# Remote-controlled tracked orchard tiller

**Who needs it**
- Fruit growers who loosen soil and kill weeds under trellised trees, where a rider can't pass below the branches.
- Specialist dealers sell and service it, with ordinary tools and wear parts they can stock.

**What it must do**
- Till a strip at least 0.9 m wide, no narrower than its own tracks, and 150 mm deep.
- Work below 2 km/h and travel at 5 km/h or more.
- Move off, stop, steer, lift and run the tool by radio, within the operator's sight.
- Turn round inside a 4.5 m circle.
- Work six hours a day away from mains power. Short stops to replenish energy are fine.

**Limits**
- At most 3.0 m long, 1.35 m wide and 1.2 m high.
- At most 1,150 kg dry.
- Mean ground pressure of 35 kPa or less.
- 100 mm clear under the belly, and 120 mm under the raised tools.
- Stable on a 15° climb with the tool raised and 40 kg of soil clinging to it.
- 12 V electrics.

**Surroundings and safety**
- Stones, mud, rain, dust, and long grass that winds round shafts.
- The stop button or a lost radio signal must stop the tracks and the tool with nobody's help.

**Business**
- 200 machines a year.
- Build cost under €8,000.
- Our shop machines, welds, forms sheet, paints and assembles. Regional suppliers offer mouldings, forgings, castings, extrusions, composites, gears, heat treatment, springs, plating, hydraulics and electronics.

---

**How much power the soil takes**

A strip 1.0 m wide and 150 mm deep, at 0.44 m/s, is 0.066 m³ of soil a second. If I allow 200 kJ/m³ for rotary tilling, the rotor needs 13 kW. Climbing 15° at the mass limit adds about 1.3 kW, and then come rolling resistance, losses and oil pressure. Six hours at 15 kW is 90 kWh. At 150 Wh/kg, batteries would weigh 600 kg, over half the mass limit. So I buy a 23.5 kW diesel. A single horizontal cylinder keeps it low: the hood's crown stays near 920 mm. The engine sits between the tracks, not ahead of them, which keeps the length in hand.

**A strip wider than the tracks**

The working mass is about 1,060 kg. On two 180 mm tracks with 720 mm between the outer road wheels, the mean pressure would be 40 kPa. With 230 mm tracks it is 31 kPa. The machine is then 950 mm over its tracks, and the rotor must reach past that.

A chain case at one end of the rotor would put its bulk outside the tilled edge, next to the trunks. I drive the rotor in the middle instead, so its ends carry only bearings. The outer blades are bent inward from faces 501 mm off centre, so the blades span 1,002 mm. The end bearings bring the width to 1,188 mm. The price is an uncut strip about 113 mm wide under the gear case. An 80 mm alloy-steel share breaks most of its width, but not yet to the full depth.

Six discs carry 24 bolted blades on a 446 mm circle. The rotor turns at 301 rpm with up to 720 Nm. In first gear the machine moves 88 mm a turn, so the paired blades bite 44 mm each. Cassette seals and turning steel cups keep soil and grass off the bearings.

**Three speeds, two tracks and nobody aboard**

A hydrostatic pump and motor for each track would give smooth steering and reverse by radio. At €8,000 I give that up. I use a gearbox shifted by hand at the machine, with a radio-worked clutch and brake for each track.

Three cogged XPB belts take the engine to the clutch. A plain SPB belt wants at least a 140 mm pulley; the cogged one accepts my 115 mm. The clutch pulley's datum is 187 mm, so the input shaft turns at 1,350 rpm. First gear is 59/21 × 67/17 × 51/17 = 33.2. With nine sprocket teeth of 72 mm pitch, that is 1.6 km/h. Second gives 2.8, third 5.7 and reverse 1.8 km/h.

In first gear the engine could put 160 × 33.2 = 5,300 Nm on the output shaft. The steering clutches slip at 700 Nm each, so they protect the gears. The last pinion then sees 1,400/3 = 467 Nm at 34 mm radius, or 13.7 kN on teeth 40 mm wide, which calls for case-hardened steel. At a 103 mm pitch radius, 700 Nm pulls 6.8 kN. Half the machine weighs 5.2 kN, so on the level a track slips before its clutch does.

Oil pressure engages the steering clutches and springs apply the brakes. Lost pressure therefore stops the tracks. A 3 cc pump at engine speed gives 6.6 l/min.

**Lifting without moving the chain**

A chain straight to the rotor would change length as the tiller lifts. I put its second sprocket on the lift axis, where lifting leaves the length alone. A duplex 10A chain carries 160/0.058 = 2.8 kN. An electromagnetic tooth clutch engages it while the main clutch is open. Four gears then run down to the rotor.

The tiller weighs about 193 kg. With 40 kg of soil, all taken at the rotor 540 mm behind the pivot, it needs 1,230 Nm. A 50/28 cylinder lifts by pulling: 1,348 mm² at 100 bar is 13.5 kN. Its lever is 302 mm at the top and 231 mm at the bottom, so the least moment is 3,100 Nm. Lifting takes about 2.5 s. Three 25 kg bars in the nose help balance the raised tiller.

**What 200 a year will pay for**

The frame is sawn S235 tube and laser-cut plate, welded. The plates that carry the tiller, the gearbox and the road wheels are S355. The steering clutches' seats are bored in line after welding, because heat moves them.

The gearbox halves, wheels and larger pulleys are cast iron: patterns pay, and the shapes need draft and stock on machined faces. The tiller's gear case is over 700 mm long, beyond our mill's travel as a casting. I weld it from plate, grind the joint and bore the pair together.

The hood is vacuum-formed ASA. Injection tools for panels this size won't pay, and laid-up glass fibre takes hours by hand. Forming asks for open shapes and rounded ridges, and the holes are cut afterwards.

Engine, clutches, cylinder, tracks, bearings, valves and instruments are bought.

**Wires, hoses and the stop**

A run relay picks up only at START. It holds through the stop button, the controller and a watchdog. When it drops, fuel is cut, the steering and rotor clutches open and the brakes go on. A latching switch for gear changes leaves the engine running, but opens two relays in series before the steering clutches, the rotor clutch and the lift, so one that sticks moves nothing. Panel leads pass one plug with a service loop, so the cowl lifts before it is unplugged. The cylinder's hoses have slack for its swing.

**Putting it together and getting back in**

1. Weld, bore and paint the frame; fit the road wheels.
2. Build the gearbox in its right half and set it in loosely. Its 14 mm bolts float in 19 mm holes until the steering clutches centre it; then it is shimmed and tightened.
3. Fit main clutch, pump, engine and belts.
4. Fit the lift cylinder and rotor clutch, pin on the tiller, close the chain and its case.
5. Add tank, valves, battery, weights, tensioners, tracks and hood.

For service, the lid comes off with two latches. The engine slides in slots to tension the belts. The chain case parts through the lift axis, so the tiller can come off. The tool's wear parts are one share and two kinds of blade, or four once some tips are longer; they unbolt with spanners and a hex key.

**Against the brief**

- Width: the blades span 1,002 mm against 950 mm over the tracks, but the full cut is missed: about 16 mm on either side of the share stays uncut. The share's edge must widen to 113 mm to take that too, but only below the blades' circle, or they would strike it. Between the discs, strips of 39 and 27 mm on each side stay uncut as well, which leaves about 840 mm cut of the 950 mm required, the width over the tracks. The tips that face them must reach 20 and 14 mm further sideways.
- Depth: the blades reach 206 mm, but the middle misses the target. With the blades at 150 mm the share runs at 101 mm, and it never passes 133 mm. The share must run 49 mm deeper, which is more than lengthening it can give, as it has only 145 − 120 = 25 mm to spare when raised. So it must also sit further back, where the lift moves it more; its place, its pull and the strength of its mounting have to be worked out. Power in heavy soil is to be tested.
- Speed: met, 1.6 and 5.7 km/h at full engine speed.
- Radio control: the listed functions are provided; range is to be tested. Changing gear, reverse included, means walking to the machine. That is the main thing I traded for cost. It puts a person beside the tracks and the rotor with the engine running, so a latching switch on the panel, 0.3 m from the gear knob, holds the rotor clutch and both steering clutches open and the lift still, whatever the radio says, until it is reset. Resetting it sets nothing moving: the controller waits for a fresh order by radio, with the levers in neutral. It protects only those who press it first, and is to be tested. Whether the lever needs a catch that only the pressed switch frees is still to be settled. The belts and the clutch pulley still turn with the engine, open to the hand on the left, so they need a guard that lets the cooling air through. That is missed: its stays, its room over the track and the area of its openings have to be worked out.
- Turning: 4.0 m circle about a stopped track; to be tested on soil.
- Six hours: the tank holds about 14 litres, roughly two hours at full power, so two refills. Consumption is to be tested.
- Size: met. Under 2.7 m long at any tiller position, 1.19 m wide, and 1.04 m high at the gear knob.
- Mass: estimated at 1,020 kg dry; to be weighed.
- Ground pressure: 31 kPa mean at the working mass of 1,060 kg, to be confirmed by weighing. It is higher under the rear wheels when the tiller is up.
- Clearance: met, 112 mm under the hitch plates and 145 mm under the raised share. The deeper share must keep 120 mm.
- Slope: I estimate it tips at 20° with the soil on; to be tested.
- 12 V: met. Battery, starter, valves, rotor clutch and throttle actuator are all 12 V.
- Rain and dust: not shown. The control box is sealed to IP65 and the fuse block to IP67, but the panel's switches and gauges still need a stated rating, and the whole a hosing test.
- Stop and lost signal: provided for, to be tested.
- Volume: the processes suit 200 a year.
- Cost: not costed; parts and hours must be added up against the €8,000. The hand-shifted gearbox, belts, welded frame and formed hood serve it.

The track tensioner has no recoil spring, so a stone caught in the track loads the idler directly. That load on the idler's axle, slide and abutment has to be worked out before release, and a spring added if they can't take it. Steering is by clutch and brake, so it will be less smooth than a hydrostatic drive.

**Share, blades and belts are still to be changed**

The model that follows still has the short, narrow share, the short blade tips and no guard over the belts. The guard, the tips and the share's depth hold up release, as does the sum for the idler's load; the wider edge doesn't, but belongs in the same new share.

design.py (build123d, millimetres) builds the pieces and their assembly, and ends with product, the parts list, where each made piece names the folder of its shop programs. Part 1 of 5:

FILE: design.py
"""Remote-controlled tracked orchard tiller. +x is the machine's right, +y forward, z up; a pair of numbers is (y, z)."""
from contextlib import contextmanager
from functools import cache
from math import acos, atan2, cos, degrees, dist, hypot, pi, radians, sin, sqrt, tan

from build123d import *
from build123d.topology import topo_explore_connected_faces


LOW = (Align.CENTER, Align.CENTER, Align.MIN)
CUT = Mode.SUBTRACT
SIDES = (-1, 1)  # left, right
RIGHT, LEFT, FORE, AFT, UP, DOWN = (1, 0, 0), (-1, 0, 0), (0, 1, 0), (0, -1, 0), (0, 0, 1), (0, 0, -1)

# ---------------------------------------------------------------- standard sizes
PITCH = {3: 0.5, 4: 0.7, 5: 0.8, 6: 1, 8: 1.25, 10: 1.5, 12: 1.75, 14: 2, 16: 2, 20: 2.5, 24: 3}
CLEAR = {3: 3.4, 4: 4.5, 5: 5.5, 6: 6.6, 8: 9, 10: 11, 12: 13.5, 14: 15.5, 16: 17.5, 20: 22}
HEXAGON = {4: (7, 2.8, 3.2, 5), 5: (8, 3.5, 4.7, 6.5), 6: (10, 4, 5.2, 7), 8: (13, 5.3, 6.8, 9.2), 10: (16, 6.4, 8.4, 11.4),
           12: (18, 7.5, 10.8, 14.4), 14: (21, 8.8, 12.8, 17), 16: (24, 10, 14.8, 19.6), 20: (30, 12.5, 18, 24)}  # flats, head, nut, locknut
BEARING = {"6204": (20, 47, 14), "6205": (25, 52, 15), "6206": (30, 62, 16), "6207": (35, 72, 17), "6208": (40, 80, 18), "30208": (40, 80, 19.75),
           "6305": (25, 62, 17), "6306": (30, 72, 19), "6307": (35, 80, 21)}
BEARING |= {f"{kind}-2RS": BEARING[kind] for kind in ("6204", "6205", "6207", "6208")}  # sealed and greased for life
KEY = {6: (6, 3.5, 2.8), 8: (7, 4, 3.3), 10: (8, 5, 3.3), 12: (8, 5, 3.3), 14: (9, 5.5, 3.8)}  # DIN 6885: height, depth in shaft, depth in hub
WASHER = {10: (10.5, 20, 2), 12: (13, 24, 2.5), 14: (15, 28, 2.5), 20: (21, 37, 3)}
HEAVY_WASHER = (15, 36, 6)  # DIN 7349 M14, over slots and oversize holes
STOCK = 2  # on the machined faces of castings
GASKET_T = 1
TIGHT, SLIP = 0.01, -0.03  # on a shaft's diameter: a bearing seat (k6), a sliding seat


# ---------------------------------------------------------------- drawing aids
def polar(r, angle, about=(0, 0)):
    return (about[0] + r * cos(radians(angle)), about[1] + r * sin(radians(angle)))


def ring_of(r, count, start=0, about=(0, 0)):
    return [polar(r, start + k * 360 / count, about) for k in range(count)]


def heading(a, b):
    return degrees(atan2(b[1] - a[1], b[0] - a[0]))


def apex(a, b, from_a, from_b, hand):
    """The centre that lies at two given distances from a and b."""
    d = dist(a, b)
    return polar(from_a, heading(a, b) + hand * degrees(acos((from_a**2 + d**2 - from_b**2) / (2 * from_a * d))), a)


def outline(points, radius=0):
    """A closed outline; a third number rounds that corner."""
    flat = [Vector(p[0], p[1]) for p in points]
    corners = []
    for k, p in enumerate(points):
        r = p[2] if len(p) > 2 else radius
        u, v = (flat[k - 1] - flat[k]).normalized(), (flat[(k + 1) % len(flat)] - flat[k]).normalized()
        half = radians(u.get_angle(v)) / 2
        a, b = flat[k] + u * (r / tan(half)), flat[k] + v * (r / tan(half))
        corners.append((a, flat[k] + (u + v).normalized() * (r / sin(half) - r) if r else None, b))
    return closed(corners)


def closed(corners):
    """A face bounded by arcs (start, middle, end) and the lines between them."""
    edges = []
    for (a, middle, b), (c, _, _) in zip(corners, corners[1:] + corners[:1]):
        if middle is not None:
            edges.append(Edge.make_three_point_arc(a, middle, b))
        if (Vector(b) - Vector(c)).length > 1e-6:
            edges.append(Edge.make_line(b, c))
    face = Face(Wire(edges))
    return face if face.normal_at().Z > 0 else -face


def wraps(wheels):
    """For wheels (centre, radius) in anticlockwise order: the angles at which a taut band meets and leaves each."""
    leave = [heading(a, b) - degrees(acos((ra - rb) / dist(a, b))) for (a, ra), (b, rb) in zip(wheels, [*wheels[1:], wheels[0]])]
    return [(leave[k - 1], leave[k - 1] + (leave[k] - leave[k - 1]) % 360) for k in range(len(wheels))]


def hull(wheels, grow=0):
    """The outline of a taut band round the wheels."""
    return closed([tuple(polar(r + grow, t, c) for t in (a, (a + b) / 2, b)) for (c, r), (a, b) in zip(wheels, wraps(wheels))])


def folded(path, t, radius):
    """The section of a bent sheet: path is one face, the metal lies to its left; a third number is that bend's inside radius."""
    flat = [Vector(p[0], p[1]) for p in path]
    ways = [(b - a).normalized() for a, b in zip(flat, flat[1:])]
    near, far = [], []
    for k, p in enumerate(flat):
        u, v = ways[max(k - 1, 0)], ways[min(k, len(ways) - 1)]
        q = p + Vector(-u.Y - v.Y, u.X + v.X) * (t / (1 + u.dot(v)))
        r, left = path[k][2] if len(path[k]) > 2 else radius, u.cross(v).Z > 0
        bent = 0 < k < len(ways)
        near.append((p.X, p.Y, bent * (r + t * left)))
        far.append((q.X, q.Y, bent * (r + t * (not left))))
    return outline(near + far[::-1])


def slab(face, z0, z1, mode=Mode.ADD, on=Plane.XY):
    """Extrudes a sketch between two heights."""
    extrude(on.offset(z0) * face, z1 - z0, dir=on.z_dir, mode=mode)


def rounds(d, z0, z1, at=((0, 0),), mode=Mode.ADD, on=Plane.XY):
    """Round bosses."""
    add([Solid.make_cylinder(d / 2, z1 - z0, Plane(on.from_local_coords((*p, z0)), on.x_dir, on.z_dir)) for p in at], mode=mode)


def holes(d, z0, z1, at=((0, 0),), on=Plane.XY):
    rounds(d, z0, z1, at, CUT, on)


def block(x0, x1, y0, y1, z0, z1, r=0, mode=Mode.ADD, on=Plane.XY):
    """A pad with rounded upright corners."""
    slab(outline([(x0, y0), (x1, y0), (x1, y1), (x0, y1)], r), z0, z1, mode, on)


def turned(profile, mode=Mode.ADD, at=((0, 0),), on=Plane.XY):
    """Revolves a profile of (diameter, z); a third number chamfers that corner."""
    flat, points = [Vector(p[0] / 2, p[1]) for p in profile], []
    for k, p in enumerate(profile):
        ends = [flat[k] + (flat[n] - flat[k]).normalized() * p[2] for n in (k - 1, (k + 1) % len(flat))] if len(p) > 2 else [flat[k]]
        points += [(q.X, q.Y) for q in ends]
    solid = Solid.revolve(Plane.XZ * outline(points), 360, Axis.Z)
    add([on.location * Pos(*p) * solid for p in at], mode=mode)


def stepped(start, *steps):
    """A shaft from z = start through steps (diameter, end), every outer corner chamfered."""
    profile, z = [(0, start)], start
    for k, (d, end) in enumerate(steps):
        before, after = steps[k - 1][0] if k else 0, steps[k + 1][0] if k + 1 < len(steps) else 0
        profile += [(d, at, 1 if not other else 0.5) if d > other + 1 else (d, at) for at, other in ((z, before), (end, after))]
        z = end
    turned(profile + [(0, z)])


def blind(d, depth, at=((0, 0),), on=Plane.XY):
    """Drilled holes with their points, down from a face."""
    turned([(0, 1), (d, 1), (d, -depth), (0, -depth - d / 2 / tan(radians(59)))], CUT, at, on)


def tapped(m, depth, at=((0, 0),), on=Plane.XY):
    """Blind tapped holes, drilled three pitches deeper than the thread."""
    blind(round(m - PITCH[m], 1), depth + 3 * PITCH[m], at, on)
    holes(m, -depth, 1, at, on)


def flipped(points):
    return [(p[0], -p[1]) for p in points]


def slot(a, b, width):
    return hull([(a, width / 2), (b, width / 2)])


def key_seat(d, width, z0, z1):
    """A round-ended key seat on the +x side of a shaft."""
    slab(slot((0, z0 + width / 2), (0, z1 - width / 2), width), d / 2 - KEY[width][1], d / 2 + 1, CUT, Plane.YZ)


def keyed_bore(d, width, z0, z1):
    """A chamfered bore with its keyway toward +x."""
    turned([(0, z0), (d + 1.2, z0), (d, z0 + 0.6), (d, z1 - 0.6), (d + 1.2, z1), (0, z1)], CUT)
    block(0, d / 2 + KEY[width][2], -width / 2 - 0.05, width / 2 + 0.05, z0, z1, mode=CUT)


BACKLASH = 0.2


def gear_face(module, teeth):
    """Involute teeth of 20 degrees, one of them on +x."""
    pitch = module * teeth / 2
    base, tip, root = pitch * cos(radians(20)), pitch + module, pitch - 1.25 * module
    involute = lambda r: tan(acos(min(base / r, 1))) - acos(min(base / r, 1))
    half = lambda r: degrees((pi * module / 2 - BACKLASH) / (2 * pitch) + involute(pitch) - involute(r))
    corner, depth = 0.2 * module, 1.05 * module  # the hob's tip radius, and its centre under the pitch line
    land = pi * module / 4 - 1.25 * module * tan(radians(20)) - corner * tan(radians(35)) + BACKLASH / 2
    blend = []  # the root that the hob leaves on a pinion
    for roll in (0, 0.4 * module, 0.8 * module, 1.4 * module, 2 * module):
        out = 1 + corner / hypot(roll, depth)
        blend.append((hypot(roll * out, pitch - depth * out), degrees(pi / teeth - atan2(roll * out, pitch - depth * out) - (land - roll) / pitch)))
    foot = max(base, root)
    heel = blend[0][1] if teeth < 21 else half(foot)
    flank = [foot + (tip - foot) * f for f in (0, 0.1, 0.35, 0.65, 1)]
    edges = []
    for k in range(teeth):
        a, step = k * 360 / teeth, 360 / teeth
        for s in SIDES:
            edges.append(Edge.make_spline([Vector(polar(r, a + s * half(r))) for r in flank]))
            if teeth < 21:
                edges.append(Edge.make_spline([*(Vector(polar(r, a + s * t)) for r, t in blend), Vector(polar(foot, a + s * half(foot)))]))
            elif root < foot:
                edges.append(Edge.make_line(polar(root, a + s * half(foot)), polar(foot, a + s * half(foot))))
        edges.append(Edge.make_three_point_arc(*(polar(tip, a + s * half(tip)) for s in (-1, 0, 1))))
        edges.append(Edge.make_three_point_arc(*(polar(root, a + t) for t in (heel, step / 2, step - heel))))
    face = Face(Wire.combine(edges)[0])
    return face if face.normal_at().Z > 0 else -face


ROOF_RIDGE, ROOF_DEPTH, ROOF_INSET = 0.6, 2.9, 1.9  # the pointed end of a tooth that slides into mesh


def pointed_teeth(module, teeth, z, way):
    """Bevels both flanks of each tooth at 45 degrees, on the face at z that looks along way."""
    foot, tip, aside = module * teeth / 2 - ROOF_INSET, module * (teeth / 2 + 1.5), ROOF_RIDGE / 2 + ROOF_DEPTH
    over, point = ROOF_DEPTH + 0.1, z - way * ROOF_DEPTH
    vee = Solid.extrude(Plane.YZ.offset(foot) * outline([(0, point), (over, point + way * over), (-over, point + way * over)]), (tip - foot, 0, 0))
    bevel = vee + Solid.make_cone(0, over, over, Plane((foot, 0, point), (0, way, 0), (0, 0, way)), 180)
    gap = Pos(0, aside) * bevel + Rot(0, 0, 360 / teeth) * Pos(0, -aside) * bevel
    add([Rot(0, 0, k * 360 / teeth) * gap for k in range(teeth)], mode=CUT)


def across(x, at=(0, 0), way=1, spin=0):
    """Places a piece with its z along the machine's x (or against it), at (y, z)."""
    return Plane((x, *at), (0, 1, 0), (way, 0, 0)).location * Rot(0, 0, spin * way)


def facing(at, way):
    """Places a piece with its z along way."""
    return Plane(at, (0, 1, 0) if abs(Vector(way).X) > 0.9 else Vector(1, 0, 0) - Vector(way).normalized() * Vector(way).normalized().X, way).location


# ---------------------------------------------------------------- standard parts
def hexagon(flats, z0, z1, at=(0, 0), on=Plane.XY):
    slab(outline(ring_of(flats / sqrt(3), 6, 0, at)), z0, z1, on=on)


def make_bolt(m, length):
    with BuildPart() as bolt:
        rounds(m, -length, 0)
        hexagon(HEXAGON[m][0], 0, HEXAGON[m][1])
    return bolt.part


def make_cap_screw(m, length):
    head = {4: 7, 5: 8.5, 6: 10, 8: 13, 10: 16}[m]
    with BuildPart() as screw:
        turned([(0, -length), (m, -length), (m, 0), (head, 0), (head, m, m / 10), (0, m)])
        slab(outline(ring_of(0.46 * m, 6)), 0.45 * m, m, CUT)
    return screw.part


def make_button_screw(m, length):
    head, high = {3: (5.7, 1.65), 4: (7.6, 2.2), 5: (9.5, 2.75), 6: (10.5, 3.3)}[m]
    with BuildPart() as screw:
        turned([(0, -length), (m, -length), (m, 0), (head, 0), (head, 0.15 * high), (0.8 * head, 0.6 * high), (0.4 * head, high), (0, high)])
    return screw.part


SUNK_HEAD = 2.24  # ISO 10642, in diameters


def make_sunk_screw(m, length):
    with BuildPart() as screw:
        turned([(0, -length), (m, -length), (m, m * (1 - SUNK_HEAD) / 2), (m * SUNK_HEAD, 0), (0, 0)])
        slab(outline(ring_of(0.35 * m, 6)), -0.44 * m, 0, CUT)
    return screw.part


def make_set_screw(m, length):
    with BuildPart() as screw:
        turned([(0, -length), (m, -length, 0.6), (m, 0), (0, 0)])
        slab(outline(ring_of(0.29 * m, 6)), -0.5 * m, 0, CUT)
    return screw.part


def make_clinch_nut():
    with BuildPart() as nut:
        turned([(6, -0.9), (8.7, -0.9), (8.7, 0), (11, 0), (11, 4), (6, 4)])
    return nut.part


def make_circlip(groove, outer, t):
    with BuildPart() as clip:
        add(make_ring(groove, outer, t))
        block(0, outer, -1.5, 1.5, 0, t, mode=CUT)
    return clip.part


def make_breather():
    with BuildPart() as breather:
        turned([(4, -8), (10, -8), (10, 14), (16, 14), (16, 24, 2), (0, 24), (0, 20), (4, 20)])
        hexagon(16, 0, 6)
        holes(4, 0, 6)
        holes(2, -8, 8, [(0, 11)], Plane.YZ)
    return breather.part


def make_shim():
    with BuildPart() as shim:
        block(-15, 15, -17.5, 17.5, 0, MOUNT_SHIM, 3)
        slab(slot((0, 0), (0, 30), 15), 0, MOUNT_SHIM, CUT)
    return shim.part


def make_nut(m, locking):
    flats, _, high, over = HEXAGON[m]
    with BuildPart() as nut:
        hexagon(flats, 0, high)
        if locking:
            turned([(0, high), (0.94 * flats, high), (0.8 * flats, over), (0, over)])
        holes(m, 0, over)
    return nut.part


def make_ring(bore, outer, width):
    """Washers, seals, springs, pins and lengths of round tube."""
    with BuildPart() as ring:
        turned([(bore, 0), (outer, 0), (outer, width), (bore, width)])
    return ring.part


def make_bearing_ring(kind, is_outer, balls):
    """With balls, their row is drawn as a rib of the inner ring that runs in the outer."""
    bore, outer, width = BEARING[kind]
    gap = is_outer * (0.1 if balls else 0.6)
    race, seat = round(bore + 0.32 * (outer - bore), 1) + gap, outer if is_outer else bore
    a, b = 0.3 * width - gap / 2, 0.7 * width + gap / 2
    with BuildPart() as ring:
        turned([(seat, 0), (race, 0), *[(race, a), (race + 14, a), (race + 14, b), (race, b)] * balls, (race, width), (seat, width)])
    return ring.part


def make_spacer(bore, outer, width):
    with BuildPart() as spacer:
        turned([(bore, 0, 0.4), (outer, 0, 0.4), (outer, width, 0.4), (bore, width, 0.4)])
    return spacer.part


def make_key(width, length):
    with BuildPart() as key:
        slab(slot((0, width / 2), (0, length - width / 2), width), 0, KEY[width][0], on=Plane.YZ)
    return key.part


def make_ball(d):
    with BuildPart() as ball:
        Sphere(d / 2)
    return ball.part


def make_threaded_rod(m, length):
    with BuildPart() as rod:
        rounds(m, -length, 0)
    return rod.part


def make_box_tube(w, h, wall, length):
    with BuildPart() as tube:
        with BuildSketch():
            RectangleRounded(w, h, 1.5 * wall)
            RectangleRounded(w - 2 * wall, h - 2 * wall, 0.5 * wall, mode=CUT)
        extrude(amount=length)
    return tube.part


# ---------------------------------------------------------------- hood
SKIN, RIDGE_R, HOLLOW_R = 4, 8, 3
WAIST, SIDE_R, HOOD_FOOT = 560, 1400, 340  # height of the widest line, radius of the sides
HOOD_ROWS = [(-320, 242, 862, 24, 895), (0, 260, 870, 27, 918), (320, 273, 856, 31, 921), (640, 276, 833, 35, 907),
             (960, 270, 803, 39, 882), (1280, 254, 762, 38, 836), (1600, 226, 700, 34, 756)]  # y, half width, shoulder, rise of its bevel, crown
BEVEL = 52
SEAM_Y, SEAM_GAP = 415, 5
LID_SEAM = ((415, 846), (1250, 762))  # the lid's lower edge
COWL_EDGE = [(-300, 655), (-80, 655), (255, 612), (430, 634)]
PULLEY_ARCH = ((80, 590), 175)
PANEL = Plane((0, -203, 833), (1, 0, 0), (0, -sin(radians(44.4)), cos(radians(44.4))))  # floor of the instrument recess
GAUGES, ROCKERS = [(-63, 36), (63, 36)], [(-28, -34), (28, -34)]
LAMP_AT, STOP_AT, KEY_AT, GEAR_SWITCH_AT = (0, 38), (-74, -36), (74, -36), (0, 0)
PANEL_SCREWS = [(s * 106, v) for s in SIDES for v in (-62, 64)]
TAIL_SCREWS = [(s * 70, 722) for s in SIDES]
COWL_SCREWS = [(s * 60, 228) for s in SIDES]
EXHAUST_AT, LEVER_AT = (-105, 320), (48, 22)
EXHAUST_HOLE, EXHAUST_HOLE_D = (-114, 328), 112  # room for the engine's take-up, and to lift the cowl over the elbow
FILLERS, FILLER_D = [(0, 585), (0, 880)], 150
FRONT_HOOP_Y = 1150
LID_PADS, LID_SCREWS = [(s * 34, FRONT_HOOP_Y) for s in SIDES], [(s * 34, FRONT_HOOP_Y + 75) for s in SIDES]
LID_BUFFERS, BUFFER_H = [(s * 130, 440) for s in SIDES], 20
TAIL_HOLES, FLANK_HOLES = [(16, (106, 726)), (CLEAR[4], (-97, 699))], [(-80, 770), (-120, 770)]
FAN_WINDOW = ((FILLERS[0][1], 733), 144)  # in the right panel
SILL_SCREWS, STAY_SCREW = [(1157, 436), (1144, 488)], (450, 725)
LATCH_X = 216
SILL_X = 226  # floor of the side panels' recess


def hood_section(y, half, shoulder, rise, crown, inset):
    side = lambda z: half - SIDE_R + sqrt(SIDE_R**2 - (z - WAIST) ** 2)
    foot, edge, top = (side(HOOD_FOOT), HOOD_FOOT), (side(shoulder), shoulder), (side(shoulder) - BEVEL, shoulder + rise)
    with BuildSketch() as section:
        with BuildLine():
            for s in SIDES:
                ThreePointArc((s * foot[0], foot[1]), (s * half, WAIST), (s * edge[0], edge[1]))
                Line((s * edge[0], edge[1]), (s * top[0], top[1]))
            ThreePointArc(top, (0, crown), (-top[0], top[1]))
            Line(foot, (-foot[0], foot[1]))
        make_face()
        fillet(section.vertices().filter_by_position(Axis.Y, shoulder + rise - 1, crown), 60)
        fillet(section.vertices().filter_by_position(Axis.Y, shoulder - 1, shoulder + 1), 24)
    wire = section.face().outer_wire()
    return Plane.XZ.offset(-y) * (wire.offset_2d(-inset, Kind.INTERSECTION) if inset else wire)


def inset_by(points, amounts):
    """An anticlockwise outline of (x, y, radius) with each side moved in by its own amount."""
    flat = [Vector(p[0], p[1]) for p in points]
    normals = [Vector(a.Y - b.Y, b.X - a.X).normalized() for a, b in zip(flat, flat[1:] + flat[:1])]
    moved = []
    for k, p in enumerate(points):
        m, n, a, b = normals[k - 1], normals[k], amounts[k - 1], amounts[k]
        d = m.cross(n).Z
        moved.append((p[0] + (a * n.Y - b * m.Y) / d, p[1] + (b * m.X - a * n.X) / d, p[2] and p[2] - (a + b) / 2))
    return moved


def dent(floor, points, height, slope, inset, runs_out=False):
    """The body that presses a recess: its floor, and walls that open by slope."""
    grown = lambda h: outline(inset_by(points, [-h * slope - inset * hypot(1, slope)] * len(points)))
    body = Solid.make_loft([(floor.offset(h) * grown(h)).outer_wire() for h in (-inset, height)], ruled=True)
    return body if runs_out else body.fillet(HOLLOW_R + inset, body.edges().group_by(Axis(floor.origin, floor.z_dir), tol_digits=3)[0])


def faceted(planes, inset):
    """What is left of a block behind the facets (point, outward normal), each with its mirror image."""
    solid = Solid.make_box(800, 2400, 800, Plane((-400, -600, 250)))
    for point, normal in planes:
        for s in SIDES if normal[0] else (1,):
            n = Vector(s * normal[0], *normal[1:]).normalized()
            solid = solid.split(Plane(Vector(s * point[0], *point[1:]) - n * inset, z_dir=n), Keep.BOTTOM)
    return solid


TAIL_FACETS = [((0, -268, 778), (0, -1, 0.06)), ((128, -268, 778), (0.4, -1, 0.06)), ((207, -236, 778), (1, -0.2, 0.16)),
               ((0, -268, 778), (0, -1, 1.02)), ((128, -268, 778), (0.4, -1, 1.02))]
NOSE_FACETS = [((0, 1372, 600), (0.12, 1, 0.04)), ((150, 1354, 600), (0.6, 1, 0.04)), ((0, 1366, 750), (0.12, 1, 1.5))]
WING = Plane((128, -268, 778), (1, 0.4, 0), (0.4, -1, 1.02)).offset(-5)  # floor of the scoop beside the panel


def creases(solid, keep):
    """The edges at which two faces meet at an angle."""
    found = []
    for edge in solid.edges():
        middle = edge @ 0.5
        if keep(middle):
            a, b = (Face(f) for f in topo_explore_connected_faces(edge, solid))
            if abs(a.normal_at(middle).dot(b.normal_at(middle))) < 0.9995:
                found.append(edge)
    return found


def ridges(solid, keep):
    """The creases that stand out."""
    def outward(edge):
        a, b = (Face(f).normal_at(edge @ 0.5) for f in topo_explore_connected_faces(edge, solid))
        return not solid.is_inside(edge @ 0.5 + (a - b).normalized() * 0.5)

    return [edge for edge in creases(solid, keep) if outward(edge)]


@cache
def hood_body(inset):
    """The hood as one solid; with an inset, the room inside it."""
    solid = Solid.make_loft([hood_section(*row, inset) for row in HOOD_ROWS])
    solid = (solid & faceted(TAIL_FACETS + NOSE_FACETS, inset)).solid()
    return solid.fillet(24 - inset, creases(solid, lambda p: p.Z > HOOD_FOOT + 5))


def lid_seam(y):
    (y0, z0), (y1, z1) = LID_SEAM
    return z0 + (z1 - z0) * (y - y0) / (y1 - y0)


def on_hood(point, way, inset=0):
    """Where a line from inside leaves the skin, and the skin's normal there."""
    return max(hood_body(inset).find_intersection_points(Axis(point, way)), key=lambda hit: hit[0].dot(Vector(way)))


@cache
def latch_seat(side):
    """The plane on the shoulder's bevel on which a latch bridges the seam."""
    at, normal = on_hood((side * LATCH_X, SEAM_Y, 700), UP)
    return Plane(at, Vector(FORE) - normal * normal.Y, normal)


def under_hood(at):
    """The plane that touches the inside of the crown over (x, y)."""
    return Plane(facing(*on_hood((*at, 700), UP, SKIN)))


def hook_seat():
    """The top of the hook, a squeezed pad below the lid's nose."""
    skin = under_hood(LID_SCREWS[1])
    return Plane((0, skin.origin.Y, skin.origin.Z), RIGHT, (0, skin.z_dir.Y, skin.z_dir.Z)).offset(0.5 - PAD_T)


LATCH_SCREWS, KEEPER_SCREWS, BAIL = [(-52, 0), (-22, 0)], [(34, -9), (34, 9)], (23, 7)


@cache
def cowl_body(inset):
    with BuildPart() as cowl:
        add(hood_body(inset))
        block(-400, 400, -400, SEAM_Y + 30, 590, 1000, mode=Mode.INTERSECT)
        add(dent(PANEL, [(-120, -73, 10), (120, -73, 10), (120, 75, 10), (-120, 75, 10)], 20, 1.2, inset), mode=CUT)
        scoop = dent(WING, [(27, 26, 8), (62, 26, 8), (76, 100, 6), (59, 106, 6)], 9, 1.2, inset)
        add([scoop, scoop.mirror(Plane.YZ)], mode=CUT)
        smile = Plane(TAIL_FACETS[0][0], RIGHT, TAIL_FACETS[0][1]).offset(-4)
        add(dent(smile, [(-108, -27, 3), (0, -52, 320), (108, -27, 3), (108, -19, 3), (0, -32, 500), (-108, -19, 3)], 6, 1.2, inset), mode=CUT)
        fillet(ridges(cowl.solid(), lambda p: p.Z > 600 and p.Y < SEAM_Y), RIDGE_R - inset)
    return cowl.part


def make_cowl():
    with BuildPart() as cowl:
        add(cowl_body(0))
        add(cowl_body(SKIN), mode=CUT)
        block(-400, 400, SEAM_Y - SEAM_GAP / 2, 600, 500, 1000, mode=CUT)
        slab(outline([*COWL_EDGE, (430, 500), (-300, 500)]), -400, 400, CUT, Plane.YZ)
        holes(2 * PULLEY_ARCH[1], -400, -100, [PULLEY_ARCH[0]], Plane.YZ)
        holes(84, 800, 1000, [LEVER_AT])
        holes(EXHAUST_HOLE_D, 800, 1000, [EXHAUST_HOLE])
        holes(CLEAR[6], 800, 1000, COWL_SCREWS)
        holes(CLEAR[6], 200, 300, TAIL_SCREWS, Plane.XZ)
        for d, at in TAIL_HOLES:
            holes(d, 200, 300, [at], Plane.XZ)
        holes(CLEAR[6], -300, -200, FLANK_HOLES, Plane.YZ)
        for d, at in ((62, GAUGES), (46, ROCKERS), (32, [LAMP_AT, STOP_AT, KEY_AT, GEAR_SWITCH_AT])):
            holes(d, -12, 1, at, PANEL)
        for side in SIDES:
            holes(CLEAR[4], -10, 1, LATCH_SCREWS, latch_seat(side))
        holes(CLEAR[6], -12, 1, PANEL_SCREWS, PANEL)
    return cowl.part


def make_lid():
    with BuildPart() as lid:
        add(hood_body(0))
        add(hood_body(SKIN), mode=CUT)
        rear = SEAM_Y + SEAM_GAP / 2
        slab(outline([(rear, lid_seam(rear) + 2), (1400, lid_seam(1400) + 2), (1400, 1000), (rear, 1000)]), -400, 400, Mode.INTERSECT, Plane.YZ)
        holes(FILLER_D, 800, 1000, FILLERS)
        holes(CLEAR[6], 0, 20, [(x, 0) for x, _ in LID_SCREWS], hook_seat())
        for at in LID_BUFFERS:
            holes(CLEAR[6], -5, 10, on=under_hood(at))
        for side in SIDES:
            holes(CLEAR[4], -10, 1, KEEPER_SCREWS, latch_seat(side))
    return lid.part


NOSE_DEPTH = 355  # below the lid
SIDE_ARCH = [(400, 636), (700, 598, 400), (900, 595, 200), (1122, 514, 20), (1172, 340)]


@cache
def side_body(inset):
    on_skin = lambda p: p.Z > 370 and p.Y > 370 and p.X > 10
    with BuildPart() as side:
        add(hood_body(inset))
        block(2, 400, SEAM_Y - 50, 1400, 365, 1000, mode=Mode.INTERSECT)
        add(dent(Plane.YZ.offset(SILL_X), [(300, 250, 10), (1225, 250, 10), (1142, 532, 14), (960, 578, 200), (300, 578, 10)], 70, 0.45, inset), mode=CUT)
        fillet(ridges(side.solid(), on_skin), 12 - inset)
        scoop = Plane((256, 1000, 700), (-0.03, 1, 0), (1, 0.03, 0.03))
        add(dent(scoop, [(-420, 60, 10), (-6, -8, 30), (56, 30, 20), (70, 130, 10), (-420, 170, 10)], 22, 1.4, inset, runs_out=True), mode=CUT)
        fillet(ridges(side.solid(), on_skin), RIDGE_R - inset)
    return side.part


@cache
def side_shell():
    with BuildPart() as panel:
        add(side_body(0))
        add(side_body(SKIN), mode=CUT)
        slab(outline([*SIDE_ARCH, (1400, 340), (1400, lid_seam(1400) - 2), (400, lid_seam(400) - 2)]), 0, 400, Mode.INTERSECT, Plane.YZ)
        rear = SEAM_Y + SEAM_GAP / 2
        slab(outline([(rear, lid_seam(rear) - NOSE_DEPTH), (1400, lid_seam(1400) - NOSE_DEPTH), (1400, 1000), (rear, 1000)]), 0, 400, Mode.INTERSECT, Plane.YZ)
        holes(CLEAR[6], 200, 300, [*SILL_SCREWS, STAY_SCREW], Plane.YZ)
    return panel.part


def make_right_panel():
    with BuildPart() as panel:
        add(side_shell())
        holes(FAN_WINDOW[1], 200, 300, FAN_WINDOW[:1], Plane.YZ)
    return panel.part


def make_left_panel():
    with BuildPart() as panel:
        mirror(side_shell(), Plane.YZ)
    return panel.part


def make_filler_trim(centre):
    """Rubber edge trim round an opening of the lid; it follows the crown."""
    section = [(-3, 3), (7, 3), (7, -0.2), (0, -0.2), (0, 0.2 - SKIN), (7, 0.2 - SKIN), (7, -2 - SKIN), (-3, -2 - SKIN)]
    high = {(d, a): on_hood((*polar(FILLER_D / 2 + d, a, centre), 700), UP)[0].Z for d in (-3, 0, 7) for a in range(0, 360, 30)}
    rims = [Edge.make_spline([Vector(*polar(FILLER_D / 2 + d, a), high[d, a] + h) for a in range(0, 360, 30)], periodic=True, parameters=list(range(13))) for d, h in section]
    with BuildPart() as trim:
        add(Solid(Shell([Face.make_surface_from_curves(a, b) for a, b in zip(rims, rims[1:] + rims[:1])])).fix())
    return trim.part


def make_instrument_panel():
    with BuildPart() as panel:
        block(-117, 117, -71, 73, 0, 2, 9)
        holes(52.5, 0, 2, GAUGES)  # 52 mm instruments
        holes(22.5, 0, 2, [LAMP_AT, STOP_AT, KEY_AT, GEAR_SWITCH_AT])  # IEC 60947 22 mm controls
        for x, y in ROCKERS:
            block(x - 10.5, x + 10.5, y - 18.5, y + 18.5, 0, 2, mode=CUT)  # 21 x 37 rocker cut-out
        holes(CLEAR[6], 0, 2, PANEL_SCREWS)
    return panel.part


def make_gauge():
    with BuildPart() as gauge:
        turned([(0, -42), (52, -42), (52, 0), (60, 0), (60, 7, 2), (50, 7), (48, 3), (0, 3)])
        with Locations((0, 0, 3)), PolarLocations(19, 9, -30, 270):
            Box(6, 1.2, 1, mode=CUT)
        slab(hull([((0, 0), 3), ((-10, 14), 0.6)]), 3, 4.5)
        rounds(4, -50, -42, [(-12, 0), (12, 0)])
    return gauge.part


def make_lamp():
    with BuildPart() as lamp:
        turned([(0, -38), (22, -38), (22, 0), (29, 0), (29, 8), (24, 13), (12, 15), (0, 15)])
    return lamp.part


def make_stop_button():
    with BuildPart() as button:
        turned([(0, -40), (22, -40), (22, 0), (30, 0), (30, 5), (20, 5), (20, 10), (34, 10), (34, 16, 2), (16, 19), (0, 19)])
    return button.part


def make_key_switch():
    with BuildPart() as switch:
        turned([(0, -40), (22, -40), (22, 0), (32, 0), (32, 6, 2), (20, 6), (20, 11, 1), (0, 11)])
        block(-1, 1, -5, 5, 5, 11, mode=CUT)
    return switch.part


def make_rocker():
    with BuildPart() as rocker:
        block(-10.4, 10.4, -18.4, 18.4, -28, 0)
        block(-12.5, 12.5, -24, 24, 0, 3, 3)
        slab(outline([(-19, 3), (19, 3), (19, 12), (0, 7), (-19, 6)]), -9.5, 9.5, on=Plane.YZ)
        slab(outline([(-19, -2.1), (-18.4, -9), (18.4, -9), (19, -2.1)]), -4, 4, on=Plane.YZ)
    return rocker.part


def make_latch():
    with BuildPart() as latch:
        block(-64, -8, -17, 17, 0, 2, 3)
        block(-8, 14, -10, 10, 0, 2)  # the keeper is drawn up against this tongue
        slab(outline([(-70, 2), (-10, 2), (-10, 13, 4), (-40, 13, 20), (-70, 6)]), -15, 15, on=Plane.XZ)
        rounds(4, -24, BAIL[0] + 2.5, [(s * 18, BAIL[1]) for s in SIDES], on=Plane.YZ)
        rounds(3.9, -18, 18, [BAIL, (-21, BAIL[1])], on=Plane.XZ)
        holes(9, 2, 14, LATCH_SCREWS)
        holes(CLEAR[4], 0, 2, LATCH_SCREWS)
    return latch.part


def make_keeper():
    with BuildPart() as keeper:
        block(14, 42, -17, 17, 0, 2, 3)
        slab(outline([(18, 2), (21, 2), (21, 9), (25, 9), (25, 12, 2), (18, 12, 3)]), -15.8, 15.8, on=Plane.XZ)
        holes(CLEAR[4], 0, 2, KEEPER_SCREWS)
    return keeper.part


def make_buffer():
    with BuildPart() as buffer:
        block(-32, 32, -68, 68, -3, 12, 8)
        chamfer(buffer.edges().group_by(Axis.Z)[-1], 4)
        holes(2 * SIDE_R, -40, 40, [(0, -SIDE_R - 0.2)], Plane.YZ)
    return buffer.part


# ---------------------------------------------------------------- undercarriage
TRACK_X, TRACK_W, TRACK_T, TRACK_LINKS, LUG_H = 360, 230, 16, 41, 15
ROAD_D, IDLER_D, SPROCKET_TEETH, SPROCKET_ROOT = 144, 238, 9, 95
ROAD_WHEELS = [(188 + 240 * k, LUG_H + TRACK_T + ROAD_D / 2) for k in range(4)]
IDLER, AXLE = (1092, 270), (30, 294)
TRACK_PATH = [(ROAD_WHEELS[0], ROAD_D / 2), (ROAD_WHEELS[-1], ROAD_D / 2), (IDLER, IDLER_D / 2), (AXLE, SPROCKET_ROOT)]
HUB_HALF, WHEEL_OUT, HUB_D = 31, 70, 70
BEAM_Y, BEAM_TOP, BEAM_W, CHEEK_T = (160, 940), 215, 40, 5
CARRIER_Y, CARRIER_BOLTS = (275, 895), [(300 + 115 * k, BEAM_TOP + 16) for k in range(6)]
GUIDE_Y, SLIDE_Y, ABUTMENT_Y, ABUTMENT = 595, (625, IDLER[0] - 60), 335, (30, 50, 50)
SPROCKET_BOLTS = ring_of(39, 6)


def track_stations():
    """A plane on the track's inner face at each drive opening and midway between them, x along the run and y inward; the first tops the sprocket."""
    pitch_line = hull(TRACK_PATH, TRACK_T / 2)
    wire = pitch_line.outer_wire()
    start = wire.param_at_point(Vector(polar(SPROCKET_ROOT + TRACK_T / 2, 100, AXLE)))
    stations = []
    for k in range(2 * TRACK_LINKS):
        t = (start + k / (2 * TRACK_LINKS)) % 1
        at, way = wire @ t, wire % t
        way = way if pitch_line.is_inside(at + Vector(-way.Y, way.X)) else -way
        stations.append(Plane(at, way, UP).location * Pos(0, TRACK_T / 2))
    return stations


def make_track():
    """Rubber track 230 x 72 x 41: staggered ribs, drive openings and two rows of guide lugs."""
    half = TRACK_W / 2
    rib = [(-14, 3 - TRACK_T), (-7, -TRACK_T - LUG_H), (7, -TRACK_T - LUG_H), (14, 3 - TRACK_T)]
    low = [(-14, 3 - TRACK_T), (-11, -TRACK_T - 2), (11, -TRACK_T - 2), (14, 3 - TRACK_T)]
    ribs = {s: Solid.make_loft([(Pos(0, 0, s * z) * outline(p)).outer_wire() for p, z in ((low, 14), (rib, 24), (rib, half - 20), (low, half - 2))], ruled=True) for s in SIDES}
    guides = [Solid.extrude(Pos(0, 0, z) * outline([(-13, -4), (13, -4), (5, 21), (-5, 21)]), (0, 0, 14)) for z in (-28, 14)]
    opening = Pos(-19, -TRACK_T - 2, -12) * Solid.make_box(38, TRACK_T + 8, 24)
    stations = track_stations()
    with BuildPart() as track:
        slab(hull(TRACK_PATH, TRACK_T) - hull(TRACK_PATH), -half, half)
        add([at * opening for at in stations[::2]], mode=CUT)
        add([at * ribs[SIDES[k % 2]] for k, at in enumerate(stations)] + [at * guide for at in stations[1::2] for guide in guides])
        block(0, 1100, -10, 0, -half, half, mode=CUT)
    return track.part


def make_wheel(d, bore):
    """One of a pair of dished wheels; z = 0 is the middle of the track."""
    with BuildPart() as wheel:
        turned([(bore, HUB_HALF, 0.5), (bore + 8, HUB_HALF), (bore + 8, 33), (d, 33, 2), (d, 68, 1.5), (d - 12, 68), (d - 20, 41, 3),
                (bore + 36, 41, 3), (bore + 27, WHEEL_OUT), (bore, WHEEL_OUT, 0.5)])
    return wheel.part


def make_wheel_hub(bearing):
    _, outer, width = BEARING[bearing]
    step = HUB_HALF - width
    with BuildPart() as hub:
        turned([(outer, -HUB_HALF, 0.5), (HUB_D, -HUB_HALF, 1), (HUB_D, HUB_HALF, 1), (outer, HUB_HALF, 0.5), (outer, step), (outer - 6, step), (outer - 6, -step), (outer, -step)])
    return hub.part


def make_wheel_axle(bearing, m):
    bore, _, width = BEARING[bearing]
    step, end = HUB_HALF - width, WHEEL_OUT + m + 6
    with BuildPart() as axle:
        stepped(-end, (m, 6 - WHEEL_OUT), (bore + SLIP, -HUB_HALF), (bore + TIGHT, -step), (bore + 5, step), (bore + TIGHT, HUB_HALF), (bore + SLIP, WHEEL_OUT - 6), (m, end))
    return axle.part


def make_sprocket():
    tooth = outline([(SPROCKET_ROOT - 6, -16), (SPROCKET_ROOT + 17, -7, 4), (SPROCKET_ROOT + 17, 7, 4), (SPROCKET_ROOT - 6, 16)])
    with BuildPart() as sprocket:
        with BuildSketch():
            Circle(SPROCKET_ROOT)
            with PolarLocations(0, SPROCKET_TEETH):
                add(tooth)
        extrude(amount=20)
        holes(50.4, 0, 20)
        holes(26, 0, 20, ring_of(68, 6, 30))
        holes(CLEAR[10], 0, 20, SPROCKET_BOLTS)
    return sprocket.part


STEER_X, STEER_D, STEER_BOLTS, HOUSING_BOLTS = (180, 276), 170, ring_of(98, 6, 0), ring_of(63, 6, 30)
STEER_NOSE, NOSE_D = 154, 68  # the nose passes the chain case
HOUSING_START, HOUSING_END, AXLE_SHOULDERS = 247, 335, (277, 317)
AXLE_D, AXLE_FLATS, HALF_AXLE_FLATS, OUTPUT_FLATS = 35, 26, [(244, 204)], [(-156, -199), (156, 199)]  # flats run from a shoulder to the shaft's end


def drive_flats(spans):
    """Two flats take a track's 700 Nm at 180 MPa."""
    for span in spans:
        for s in SIDES:
            block(*sorted((s * (AXLE_FLATS / 2 - 0.05), s * AXLE_D)), -AXLE_D, AXLE_D, *sorted(span), mode=CUT)


def make_half_axle():
    with BuildPart() as axle:
        stepped(204, (AXLE_D + SLIP, 248), (40, 263), (40 + TIGHT, HOUSING_END), (50, 338), (104, TRACK_X - 10), (50, TRACK_X + 6))
        drive_flats(HALF_AXLE_FLATS)
        holes(10, 338, TRACK_X - 10, SPROCKET_BOLTS)
    return axle.part


def make_axle_housing():
    face, (inner, outer) = STEER_X[1], AXLE_SHOULDERS
    with BuildPart() as housing:
        turned([(80, HOUSING_START, 0.5), (95, HOUSING_START, 0.5), (95, face), (150, face, 1), (150, face + 12, 1), (100, face + 12), (100, HOUSING_END, 1),
                (80, HOUSING_END, 0.5), (80, outer), (72, outer), (72, inner), (80, inner)])
        holes(CLEAR[10], face, face + 12, HOUSING_BOLTS)
    return housing.part


def make_steering_housing():
    pilot, flange, recess = STEER_D + 2 * SLIP, HITCH_X[1], HOUSING_START - 1
    with BuildPart() as housing:
        turned([(43, 156.8), (43, STEER_NOSE), (NOSE_D, STEER_NOSE, 1), (NOSE_D, STEER_X[0]), (pilot, STEER_X[0], 3), (pilot, flange), (216, flange), (216, flange + 12), (156, flange + 12),
                (156, STEER_X[1]), (95.05, STEER_X[1]), (95.05, recess), (43, recess), (43, 243.2), (61, 243.2), (61, 156.8)])
        holes(CLEAR[10], flange, flange + 12, STEER_BOLTS)
        holes(10, STEER_X[1] - 18, STEER_X[1], HOUSING_BOLTS)
    return housing.part


def make_steering_hub(z0, z1):
    with BuildPart() as hub:
        rounds(60.8, z0, z1)
        with BuildSketch(Plane.XY.offset(z0)):
            Circle(AXLE_D / 2)
            Rectangle(AXLE_FLATS, AXLE_D, mode=Mode.INTERSECT)
        extrude(amount=z1 - z0, mode=CUT)
    return hub.part


def make_cheek():
    (y0, y1), z = BEAM_Y, ROAD_WHEELS[0][1]
    lobes = [p for y, _ in ROAD_WHEELS for p in ((y - 62, 140), (y - 30, z - 43, 36), (y + 30, z - 43, 36), (y + 62, 140))]
    with BuildPart() as cheek:
        slab(outline([(y0 - 22, 140, 10), *lobes[1:-1], (y1 + 18, 140, 10), (y1, BEAM_TOP - 8), (CARRIER_Y[1], BEAM_TOP - 8), (CARRIER_Y[1], BEAM_TOP + 29, 6),
                      (CARRIER_Y[0], BEAM_TOP + 29, 6), (CARRIER_Y[0], BEAM_TOP - 8), (y0, BEAM_TOP - 8)]), 0, CHEEK_T)
        holes(HUB_D + 0.3, 0, CHEEK_T, ROAD_WHEELS)
        holes(CLEAR[10], 0, CHEEK_T, CARRIER_BOLTS)
    return cheek.part


def make_carrier():
    with BuildPart() as carrier:
        block(-BEAM_W / 2, BEAM_W / 2, -15, 15, 0, CARRIER_Y[1] - CARRIER_Y[0], 2)
        holes(CLEAR[10], -20, 20, [(1, CARRIER_Y[1] - y) for y, _ in CARRIER_BOLTS], Plane.YZ)
    return carrier.part


def make_abutment():
    """Welded all round its foot: the idler's 12.6 kN puts 40 MPa on the seams."""
    with BuildPart() as abutment:
        Box(*ABUTMENT, align=LOW)
        holes(21, 0, ABUTMENT[2])
    return abutment.part


def make_idler_slide():
    with BuildPart() as slide:
        block(-20, 20, -20, 20, SLIDE_Y[0] - SLIDE_Y[1], 0, 2)
        tapped(20, 40)
    return slide.part


def make_idler_eye():
    with BuildPart() as eye:
        slab(outline([(SLIDE_Y[1] - IDLER[0], -18), (-20, -50, 30), (50, -50, 49), (50, 50, 49), (-20, 50, 30), (SLIDE_Y[1] - IDLER[0], 18)]), 0, 20)
        holes(HUB_D + 0.3, 0, 20)
    return eye.part


# ---------------------------------------------------------------- frame
CROSS_Y, CROSS, CROSS_Z = (308, 788), 60, 175
RAIL_X, RAIL_Y, RAIL_Z = 130, (278, 1340), (205, 305)
HITCH_X, PIVOT = (208, 220), (-167, 254)
CASE_HALF, MOUNT_BOLTS, MOUNT_HOLE, MOUNT_SHIM = 120, [(0, 215), (100, 235), (172, 345)], 19, 2
CRANK, PUMP, INPUT = (843, 522), (288, 430), (68, 618)
BED_T, ENGINE_BOLTS = 12, [(s * 45, y) for s in SIDES for y in (670, 1030)]
ENGINE_HEEL, JACK_SCREWS, BED_Y = -198, [(s * 60, BED_T + 10) for s in SIDES], (-37, 53)
RAM_X, RAM_FOOT, RAM_EYE, CLEVIS_HALF, EAR_T = sum(HITCH_X) / 2, (308, 445), (-135, 558), 22, 10
WEIGHT, WEIGHT_Y, WEIGHT_X, BEARER_Y, BEARER_T = (100, 80), (970, 1370), (-182, 0, 182), (1030, 1305), 10
REAR_HOOP_BOLTS, MID_HOOP_BOLTS = [(-75, 392), (-75, 420)], [(228, 250), (228, 300)]
TANK_BOLTS = [(y, z) for y in (440, 610, 740) for z in (228, 282)]
HITCH_SLOPE = ((362, 235), (110, 410))
PUMP_BOLTS, PUMP_TAKE_UP = [(0, -50), (0, 50)], 12


def cross_window(z0, z1):
    block(CROSS_Y[0] - 30.2, CROSS_Y[0] + 30.2, CROSS_Z - 30.2, CROSS_Z + 30.2, z0, z1, 6, CUT)


def make_hitch_plate():
    t = HITCH_X[1] - HITCH_X[0]
    with BuildPart() as plate:
        slab(outline([(-205, 225, 30), (-50, 112, 30), (362, 122, 20), (*HITCH_SLOPE[0], 20), (*HITCH_SLOPE[1], 60), (-50, 410, 8), (-55, 438, 8), (-95, 438, 8), (-100, 340, 40), (-205, 280, 30)]), 0, t)
        holes(STEER_D, 0, t, [AXLE])  # both plates are bored in line after welding
        holes(10, 0, t, [(AXLE[0] + y, AXLE[1] + z) for y, z in STEER_BOLTS])
        holes(8, 0, t, REAR_HOOP_BOLTS)
        holes(20.3, 0, t, [PIVOT])
        cross_window(0, t)
    return plate.part


def make_mount_plate():
    front, t = CROSS_Y[0] - CROSS / 2, RAIL_X - CASE_HALF - MOUNT_SHIM
    with BuildPart() as plate:
        slab(outline([(-30, 160), (10, 160), (40, 151), (front, 151), (front, 199), (248, 215), (248, 325, 10), (195, 370, 10), (150, 370, 10), (85, 264, 20), (-30, 240, 10)]), 0, t)
        holes(MOUNT_HOLE, 0, t, MOUNT_BOLTS)
        holes(8, 0, t, MID_HOOP_BOLTS)
    return plate.part


def make_ram_foot():
    """Butt-welded from both sides to the sloping edge of the right hitch plate."""
    (y, z), t = RAM_FOOT, HITCH_X[1] - HITCH_X[0]
    rear, front = (polar(run, heading(*HITCH_SLOPE), HITCH_SLOPE[0]) for run in (200, 12))
    with BuildPart() as plate:
        slab(outline([rear, front, (y + 28, z + 29, 27), (y - 29, z + 29, 27), (y - 29, z - 50, 40)]), 0, t)
        holes(25.3, 0, t, [RAM_FOOT])
    return plate.part


def make_nose_weight():
    """Three of 25 kg balance the raised tiller."""
    w, h = WEIGHT
    with BuildPart() as weight:
        block(-w / 2, w / 2, -h / 2, h / 2, 0, WEIGHT_Y[1] - WEIGHT_Y[0], 4)
        tapped(12, 24, [(0, WEIGHT_Y[1] - y) for y in BEARER_Y], Plane.XZ.offset(h / 2))
    return weight.part


def make_weight_bearer():
    with BuildPart() as bearer:
        block(WEIGHT_X[0] - 30, WEIGHT_X[-1] + 30, -30, 30, 0, BEARER_T, 10)
        holes(CLEAR[12], 0, BEARER_T, [(x, 0) for x in WEIGHT_X])
    return bearer.part


def make_engine_bed():
    with BuildPart() as bed:
        block(-118, 118, *BED_Y, 0, BED_T, 8)
        for s in SIDES:
            slab(slot((s * 45, -10), (s * 45, 26), CLEAR[14]), 0, BED_T, CUT)  # new belts are taut 11 ahead of the place drawn
    return bed.part


def make_jack_plate():
    """Its two screws tension the belts and take their pull."""
    with BuildPart() as plate:
        slab(outline([(-100, 0), (100, 0), (100, 36, 10), (-100, 36, 10)]), 0, BED_T)
        holes(12, 0, BED_T, JACK_SCREWS)
    return plate.part


def make_pump_bracket():
    with BuildPart() as bracket:
        slab(outline([(0, -200, 6), (80, -200, 6), (80, -120), (40, 68, 16), (-44, 68, 16), (-44, -70, 20), (0, -125)]), 0, 8)
        for width, z in ((37, 0), *((CLEAR[8], z) for _, z in PUMP_BOLTS)):
            slab(slot((-PUMP_TAKE_UP, z), (PUMP_TAKE_UP, z), width), 0, 8, CUT)
    return bracket.part


# ---------------------------------------------------------------- gearbox
MODULE, FINAL_MODULE, FACE, SHIFT = 3, 4, 18, 20
FIRST, SECOND, THIRD, REVERSE, MIDDLE, FINAL = (21, 59), (31, 49), (45, 35), (17, 51), (17, 67), (17, 51)
COUNTER = polar(MODULE * sum(FIRST) / 2, 260, INPUT)
LAYSHAFT = apex(COUNTER, AXLE, MODULE * sum(MIDDLE) / 2, FINAL_MODULE * sum(FINAL) / 2, 1)
REVERSER = apex(INPUT, COUNTER, MODULE * (FIRST[0] + REVERSE[0]) / 2, MODULE * sum(REVERSE) / 2, -1)
FLOOR, CASE_WALL, CASE_TOP, EAR_H, DRAFT = 95, 9, 729, 20, tan(radians(1.5))
RAILS = [(LEVER_AT[1] - 5.5, 700), (LEVER_AT[1] + 14.5, 700)]
CASE_ROOM = [(AXLE, 114), (LAYSHAFT, 113), (INPUT, 80), ((70, 705), 14), ((-26, 705), 14)]
CASE_OUTSIDE = [(c, r + CASE_WALL) for c, r in CASE_ROOM[:3]] + [((76, 713), 20), ((-32, 713), 20)]
CASE_EARS = [polar(131, 232, AXLE), polar(131, 310, AXLE), polar(130, 345, LAYSHAFT), (206, 530), polar(97, 36, INPUT), (-61, 698), (-77, 535), (-93, 375)]
CASE_DOWELS = [polar(130, 322, LAYSHAFT), (-69, 610)]
DOWEL_FLOAT = 1  # each way along the line of the dowels, for the upper one in the left half
DOWEL_SLOT = [polar(s * DOWEL_FLOAT, heading(*CASE_DOWELS), CASE_DOWELS[1]) for s in SIDES]
CASE_SEATS = [(INPUT, "6306", 47), (COUNTER, "6205", 0), (LAYSHAFT, "6206", 0), (AXLE, "6208", 62)]  # centre, bearing, seal
SLAVE_BOLTS, TOWER_BOLTS = ring_of(44, 3, 30), [(LEVER_AT[0], LEVER_AT[1] + s * 52) for s in SIDES]
DETENT_X, DETENT_SPRING, GATE_AT, FULCRUM_Z = 108, 15.4, (31, 26), 830
INTERLOCK_Y, INTERLOCK_Z = (RAILS[0][0] + RAILS[1][0]) / 2, RAILS[0][1] - 8  # foot of the pin that floats between the rails
FILL_PLUG, DRAIN_X, DRAIN_Z, BREATHER_AT = (150, 510), 40, 172, (84, -24)
CHAIN_LUGS = [(58, 368), FILL_PLUG]  # on the right these bosses carry the chain case
INPUT_SCREWS = [(INPUT[0] + y, INPUT[1] + z) for y, z in SLAVE_BOLTS]  # for the release cylinder on the left, the chain case on the right
RAIL_CAP_SCREWS, RAIL_VENT = [(INTERLOCK_Y + s * 22.5, 718) for s in SIDES], (INTERLOCK_Y, 694)
SPOT_D, SPOT_FLOOR = 36, FLOOR + 1.5  # the seat of the reverse idler's thrust washer


def drafted(wheels, z0, z1, mode=Mode.ADD):
    """A casting's outline, drawn in by the draft from the parting at z = 0."""
    add(Solid.make_loft([(Pos(0, 0, z) * hull(wheels, -DRAFT * z)).outer_wire() for z in (z0, z1)], ruled=True), mode=mode)


def bosses(d, z0, z1, at):
    turned([(0, z0), (d + 4 * DRAFT * (z1 - z0), z0), (d, z1), (0, z1)], at=at)


def gearbox_room(stock):
    with BuildPart() as room:
        drafted(CASE_ROOM, -stock, FLOOR)
        fillet(room.edges().group_by(Axis.Z)[-1], 4)
    return room.part

def gearbox_casting(stock):
    """The outside of half of the gearbox as cast, with so much stock on the faces that are milled."""
    with BuildPart() as casting:
        drafted(CASE_OUTSIDE, -stock, FLOOR + CASE_WALL)
        fillet(casting.edges().group_by(Axis.Z)[-1], 8)
        for centre, bearing, _ in CASE_SEATS:
            bosses(max(BEARING[bearing][1] + 20, 104 * (centre == INPUT)) - 4 * DRAFT * stock, FLOOR, CASE_HALF + stock, [centre])
        bosses(32 - 4 * DRAFT * stock, FLOOR, CASE_HALF + stock, [*MOUNT_BOLTS, REVERSER, *CHAIN_LUGS])
        drafted([((8, 696), 14), ((45, 696), 14), ((45, 718.8), 14), ((8, 718.8), 14)], FLOOR, CASE_HALF + stock)
        for ear in CASE_EARS + CASE_DOWELS:
            inward = heading(ear, min((AXLE, LAYSHAFT, COUNTER, INPUT, (0, 680)), key=lambda centre: dist(centre, ear)))
            drafted([(ear, 14), (polar(24, inward, ear), 22)], -stock, EAR_H + 1)
    return casting.part


def case_joint(side, ears, dowels):
    """Screws pass through the left half into the right."""
    holes(8 if side > 0 else CLEAR[8], 0, EAR_H + 1, ears)
    holes(8, 0, EAR_H + 1, dowels)
    if side < 0:
        holes(15, EAR_H, EAR_H + 2, ears)


def bearing_seat(centre, bearing, seal, mouth, start, out):
    """A seat that opens to the inside, with a seal's bore or a relief behind it."""
    _, outer, width = BEARING[bearing]
    behind = [(seal, start + width), (seal, out), (0, out)] if seal else [(outer - 8, start + width), (outer - 8, start + width + 1), (0, start + width + 1)]
    turned([(0, mouth - 1), (outer, mouth - 1), (outer, start + width), *behind], CUT, [centre])


def make_gearbox_half(side):
    top = Plane((0, CASE_TOP, 0), UP, FORE)  # x across the machine, y forward
    with BuildPart() as half:
        add(gearbox_casting(0))
        add(gearbox_room(0), mode=CUT)
        for centre, bearing, seal in CASE_SEATS:
            bearing_seat(centre, bearing, seal, FLOOR, FLOOR, CASE_HALF)
        case_joint(side, CASE_EARS, CASE_DOWELS if side > 0 else CASE_DOWELS[:1])
        holes(14, FLOOR - 1, CASE_HALF, MOUNT_BOLTS)
        holes(16, FLOOR - 1, CASE_HALF, [*RAILS, FILL_PLUG] if side < 0 else RAILS)
        holes(3, FLOOR - 1, CASE_HALF, [RAIL_VENT])
        tapped(5, 12, RAIL_CAP_SCREWS, Plane.XY.offset(CASE_HALF))
        tapped(6, 12, INPUT_SCREWS, Plane.XY.offset(CASE_HALF))
        if side > 0:
            tapped(10, 14, CHAIN_LUGS, Plane.XY.offset(CASE_HALF))
            holes(CLEAR[10], -20, 0, [BREATHER_AT], top)
            block(-60, 110, CASE_TOP, 740, 0, CASE_HALF, mode=CUT)
            holes(52, -20, 0, [GATE_AT], top)
            holes(8, -22, 0, TOWER_BOLTS, top)
            holes(8.2, RAILS[0][1] - CASE_TOP, 0, [(DETENT_X, y) for y, _ in RAILS], top)
        else:
            slab(slot(*DOWEL_SLOT, 8), 0, EAR_H + 1, CUT)
            holes(16, FLOOR - 1, CASE_HALF, [REVERSER])
            holes(SPOT_D, FLOOR - 1, SPOT_FLOOR, [REVERSER])
            holes(10, -12, 8, [(DETENT_X, INTERLOCK_Y)], top)
            blind(8.5, CASE_TOP - INTERLOCK_Z, [(DETENT_X, INTERLOCK_Y)], top)
            holes(10, -2, CASE_WALL + 2, [(DRAIN_X, AXLE[0])], top.offset(DRAIN_Z - CASE_TOP))
            mirror(about=Plane.XY, mode=Mode.REPLACE)
    return half.part


VISE_GAP, FIXTURE_HOLES = 150, ring_of(45, 2, 90)  # a wider wheel is screwed down to have its teeth pointed


def make_gear(module, teeth, face, bore, key, hub_d=0, hub=(0, 0), pointed=0):
    """A keyed spur gear, its teeth from z = 0; the hub runs between two heights. pointed: the side from which a sliding gear enters."""
    with BuildPart() as gear:
        slab(gear_face(module, teeth), 0, face)
        if pointed:
            pointed_teeth(module, teeth, face * (pointed > 0), pointed)
            if module * (teeth + 2) > VISE_GAP:
                holes(CLEAR[6], 0, face, FIXTURE_HOLES)
        if hub_d:
            rounds(hub_d, *hub)
        keyed_bore(bore, key, min(hub[0], 0), max(hub[1], face))
    return gear.part


NECK_D, FORK_T, FORK_BORE = 44, 10, 16
SPLINE, SPLINE_BORE, SPLINE_HALF = (1.25, 27), 32, 90  # module and teeth of the input shaft's involute spline
LOW_NECK, LOW_LENGTH, HIGH_NECK = (22, 32.4), 40, (23.8, 34.2)
SLIDER_X, CLIP_X, CLIP_GROOVE = (-50, 12), -9, (34, 1.9)  # a circlip between the sliders stops both


def spline_outline():
    """The broach's section, for a sliding fit on the flanks."""
    flank = [(15.8, 1.22), (16.9, 0.95), (18.2, 0.42)]
    return [polar(r, k * 360 / SPLINE[1] + s * degrees(half / r)) for k in range(SPLINE[1]) for s in SIDES for r, half in flank[::-s]]


def splined_bore(length):
    turned([(0, 0), (SPLINE_BORE + 1, 0), (SPLINE_BORE, 0.5), (SPLINE_BORE, length - 0.5), (SPLINE_BORE + 1, length), (0, length)], CUT)
    slab(outline(spline_outline()), 0, length, CUT)


def make_low_slider():
    a, b = LOW_NECK
    with BuildPart() as gear:
        slab(gear_face(MODULE, FIRST[0]), 0, FACE)
        pointed_teeth(MODULE, FIRST[0], 0, -1)
        pointed_teeth(MODULE, FIRST[0], FACE, 1)
        turned([(0, FACE), (53, FACE), (53, a), (NECK_D, a), (NECK_D, b), (53, b), (53, LOW_LENGTH, 0.5), (0, LOW_LENGTH)])
        splined_bore(LOW_LENGTH)
    return gear.part


RING_BORE, RING_AT, SHRINK_FIT = 50, 40, 0.08  # the third pinion on the high slider


def make_high_slider():
    seat, (a, b) = RING_BORE + SHRINK_FIT, HIGH_NECK
    with BuildPart() as gear:
        slab(gear_face(MODULE, SECOND[0]), 0, FACE)
        pointed_teeth(MODULE, SECOND[0], 0, -1)
        turned([(0, FACE), (66, FACE), (66, a), (NECK_D, a), (NECK_D, b), (66, b), (66, RING_AT), (seat, RING_AT), (seat, RING_AT + FACE), (0, RING_AT + FACE)])
        splined_bore(RING_AT + FACE)
    return gear.part


def make_plain_gear(teeth, bore, oil_hole=0):
    """The oil hole starts between two teeth, so that the mesh pumps oil into the bore."""
    with BuildPart() as gear:
        slab(gear_face(MODULE, teeth), 0, FACE)
        pointed_teeth(MODULE, teeth, FACE, 1)
        turned([(0, 0), (bore + 1, 0), (bore, 0.5), (bore, FACE - 0.5), (bore + 1, FACE), (0, FACE)], CUT)
        if oil_hole:
            holes(oil_hole, -MODULE * teeth / 2, 0, [(0, FACE / 2)], Plane.YZ)
    return gear.part


REVERSE_X, REVERSE_FLOAT, NEEDLES = -90, 0.3, (20, 24, 17)  # needle cage K20 x 24 x 17
REVERSE_RACE = (NEEDLES[0] - 0.01, -SPOT_FLOOR, REVERSE_X + FACE + REVERSE_FLOAT)
REVERSE_THREAD = (12, -CASE_HALF - 20, -CASE_HALF - 2)


def make_reverse_pin():
    with BuildPart() as pin:
        stepped(REVERSE_THREAD[1], (12, 1 - CASE_HALF), (16.03, -SPOT_FLOOR), REVERSE_RACE[::2], (30, -68))
    return pin.part


INPUT_KEYS = [(25, 8, -238, -188), (25, 8, 155, 218)]  # shaft, key, from, to
INPUT_LANDS = [(30 + SLIP, -183, -114), (30 + SLIP, 114, 122)]  # under the seals, out to the clutches' shoulders
INPUT_THREADS = [(16, -267, -243), (16, 248, 224)]
OUTPUT_LANDS = [(40 + SLIP, -124, -113), (40 + SLIP, 113, 124)]
COUNTER_KEYS = [(30, 8, -82, 8), (30, 8, 69, 89)]
LAY_KEYS = [(35, 10, 42, 87)]
AXLE_KEYS = [(45, 14, -71, 19)]
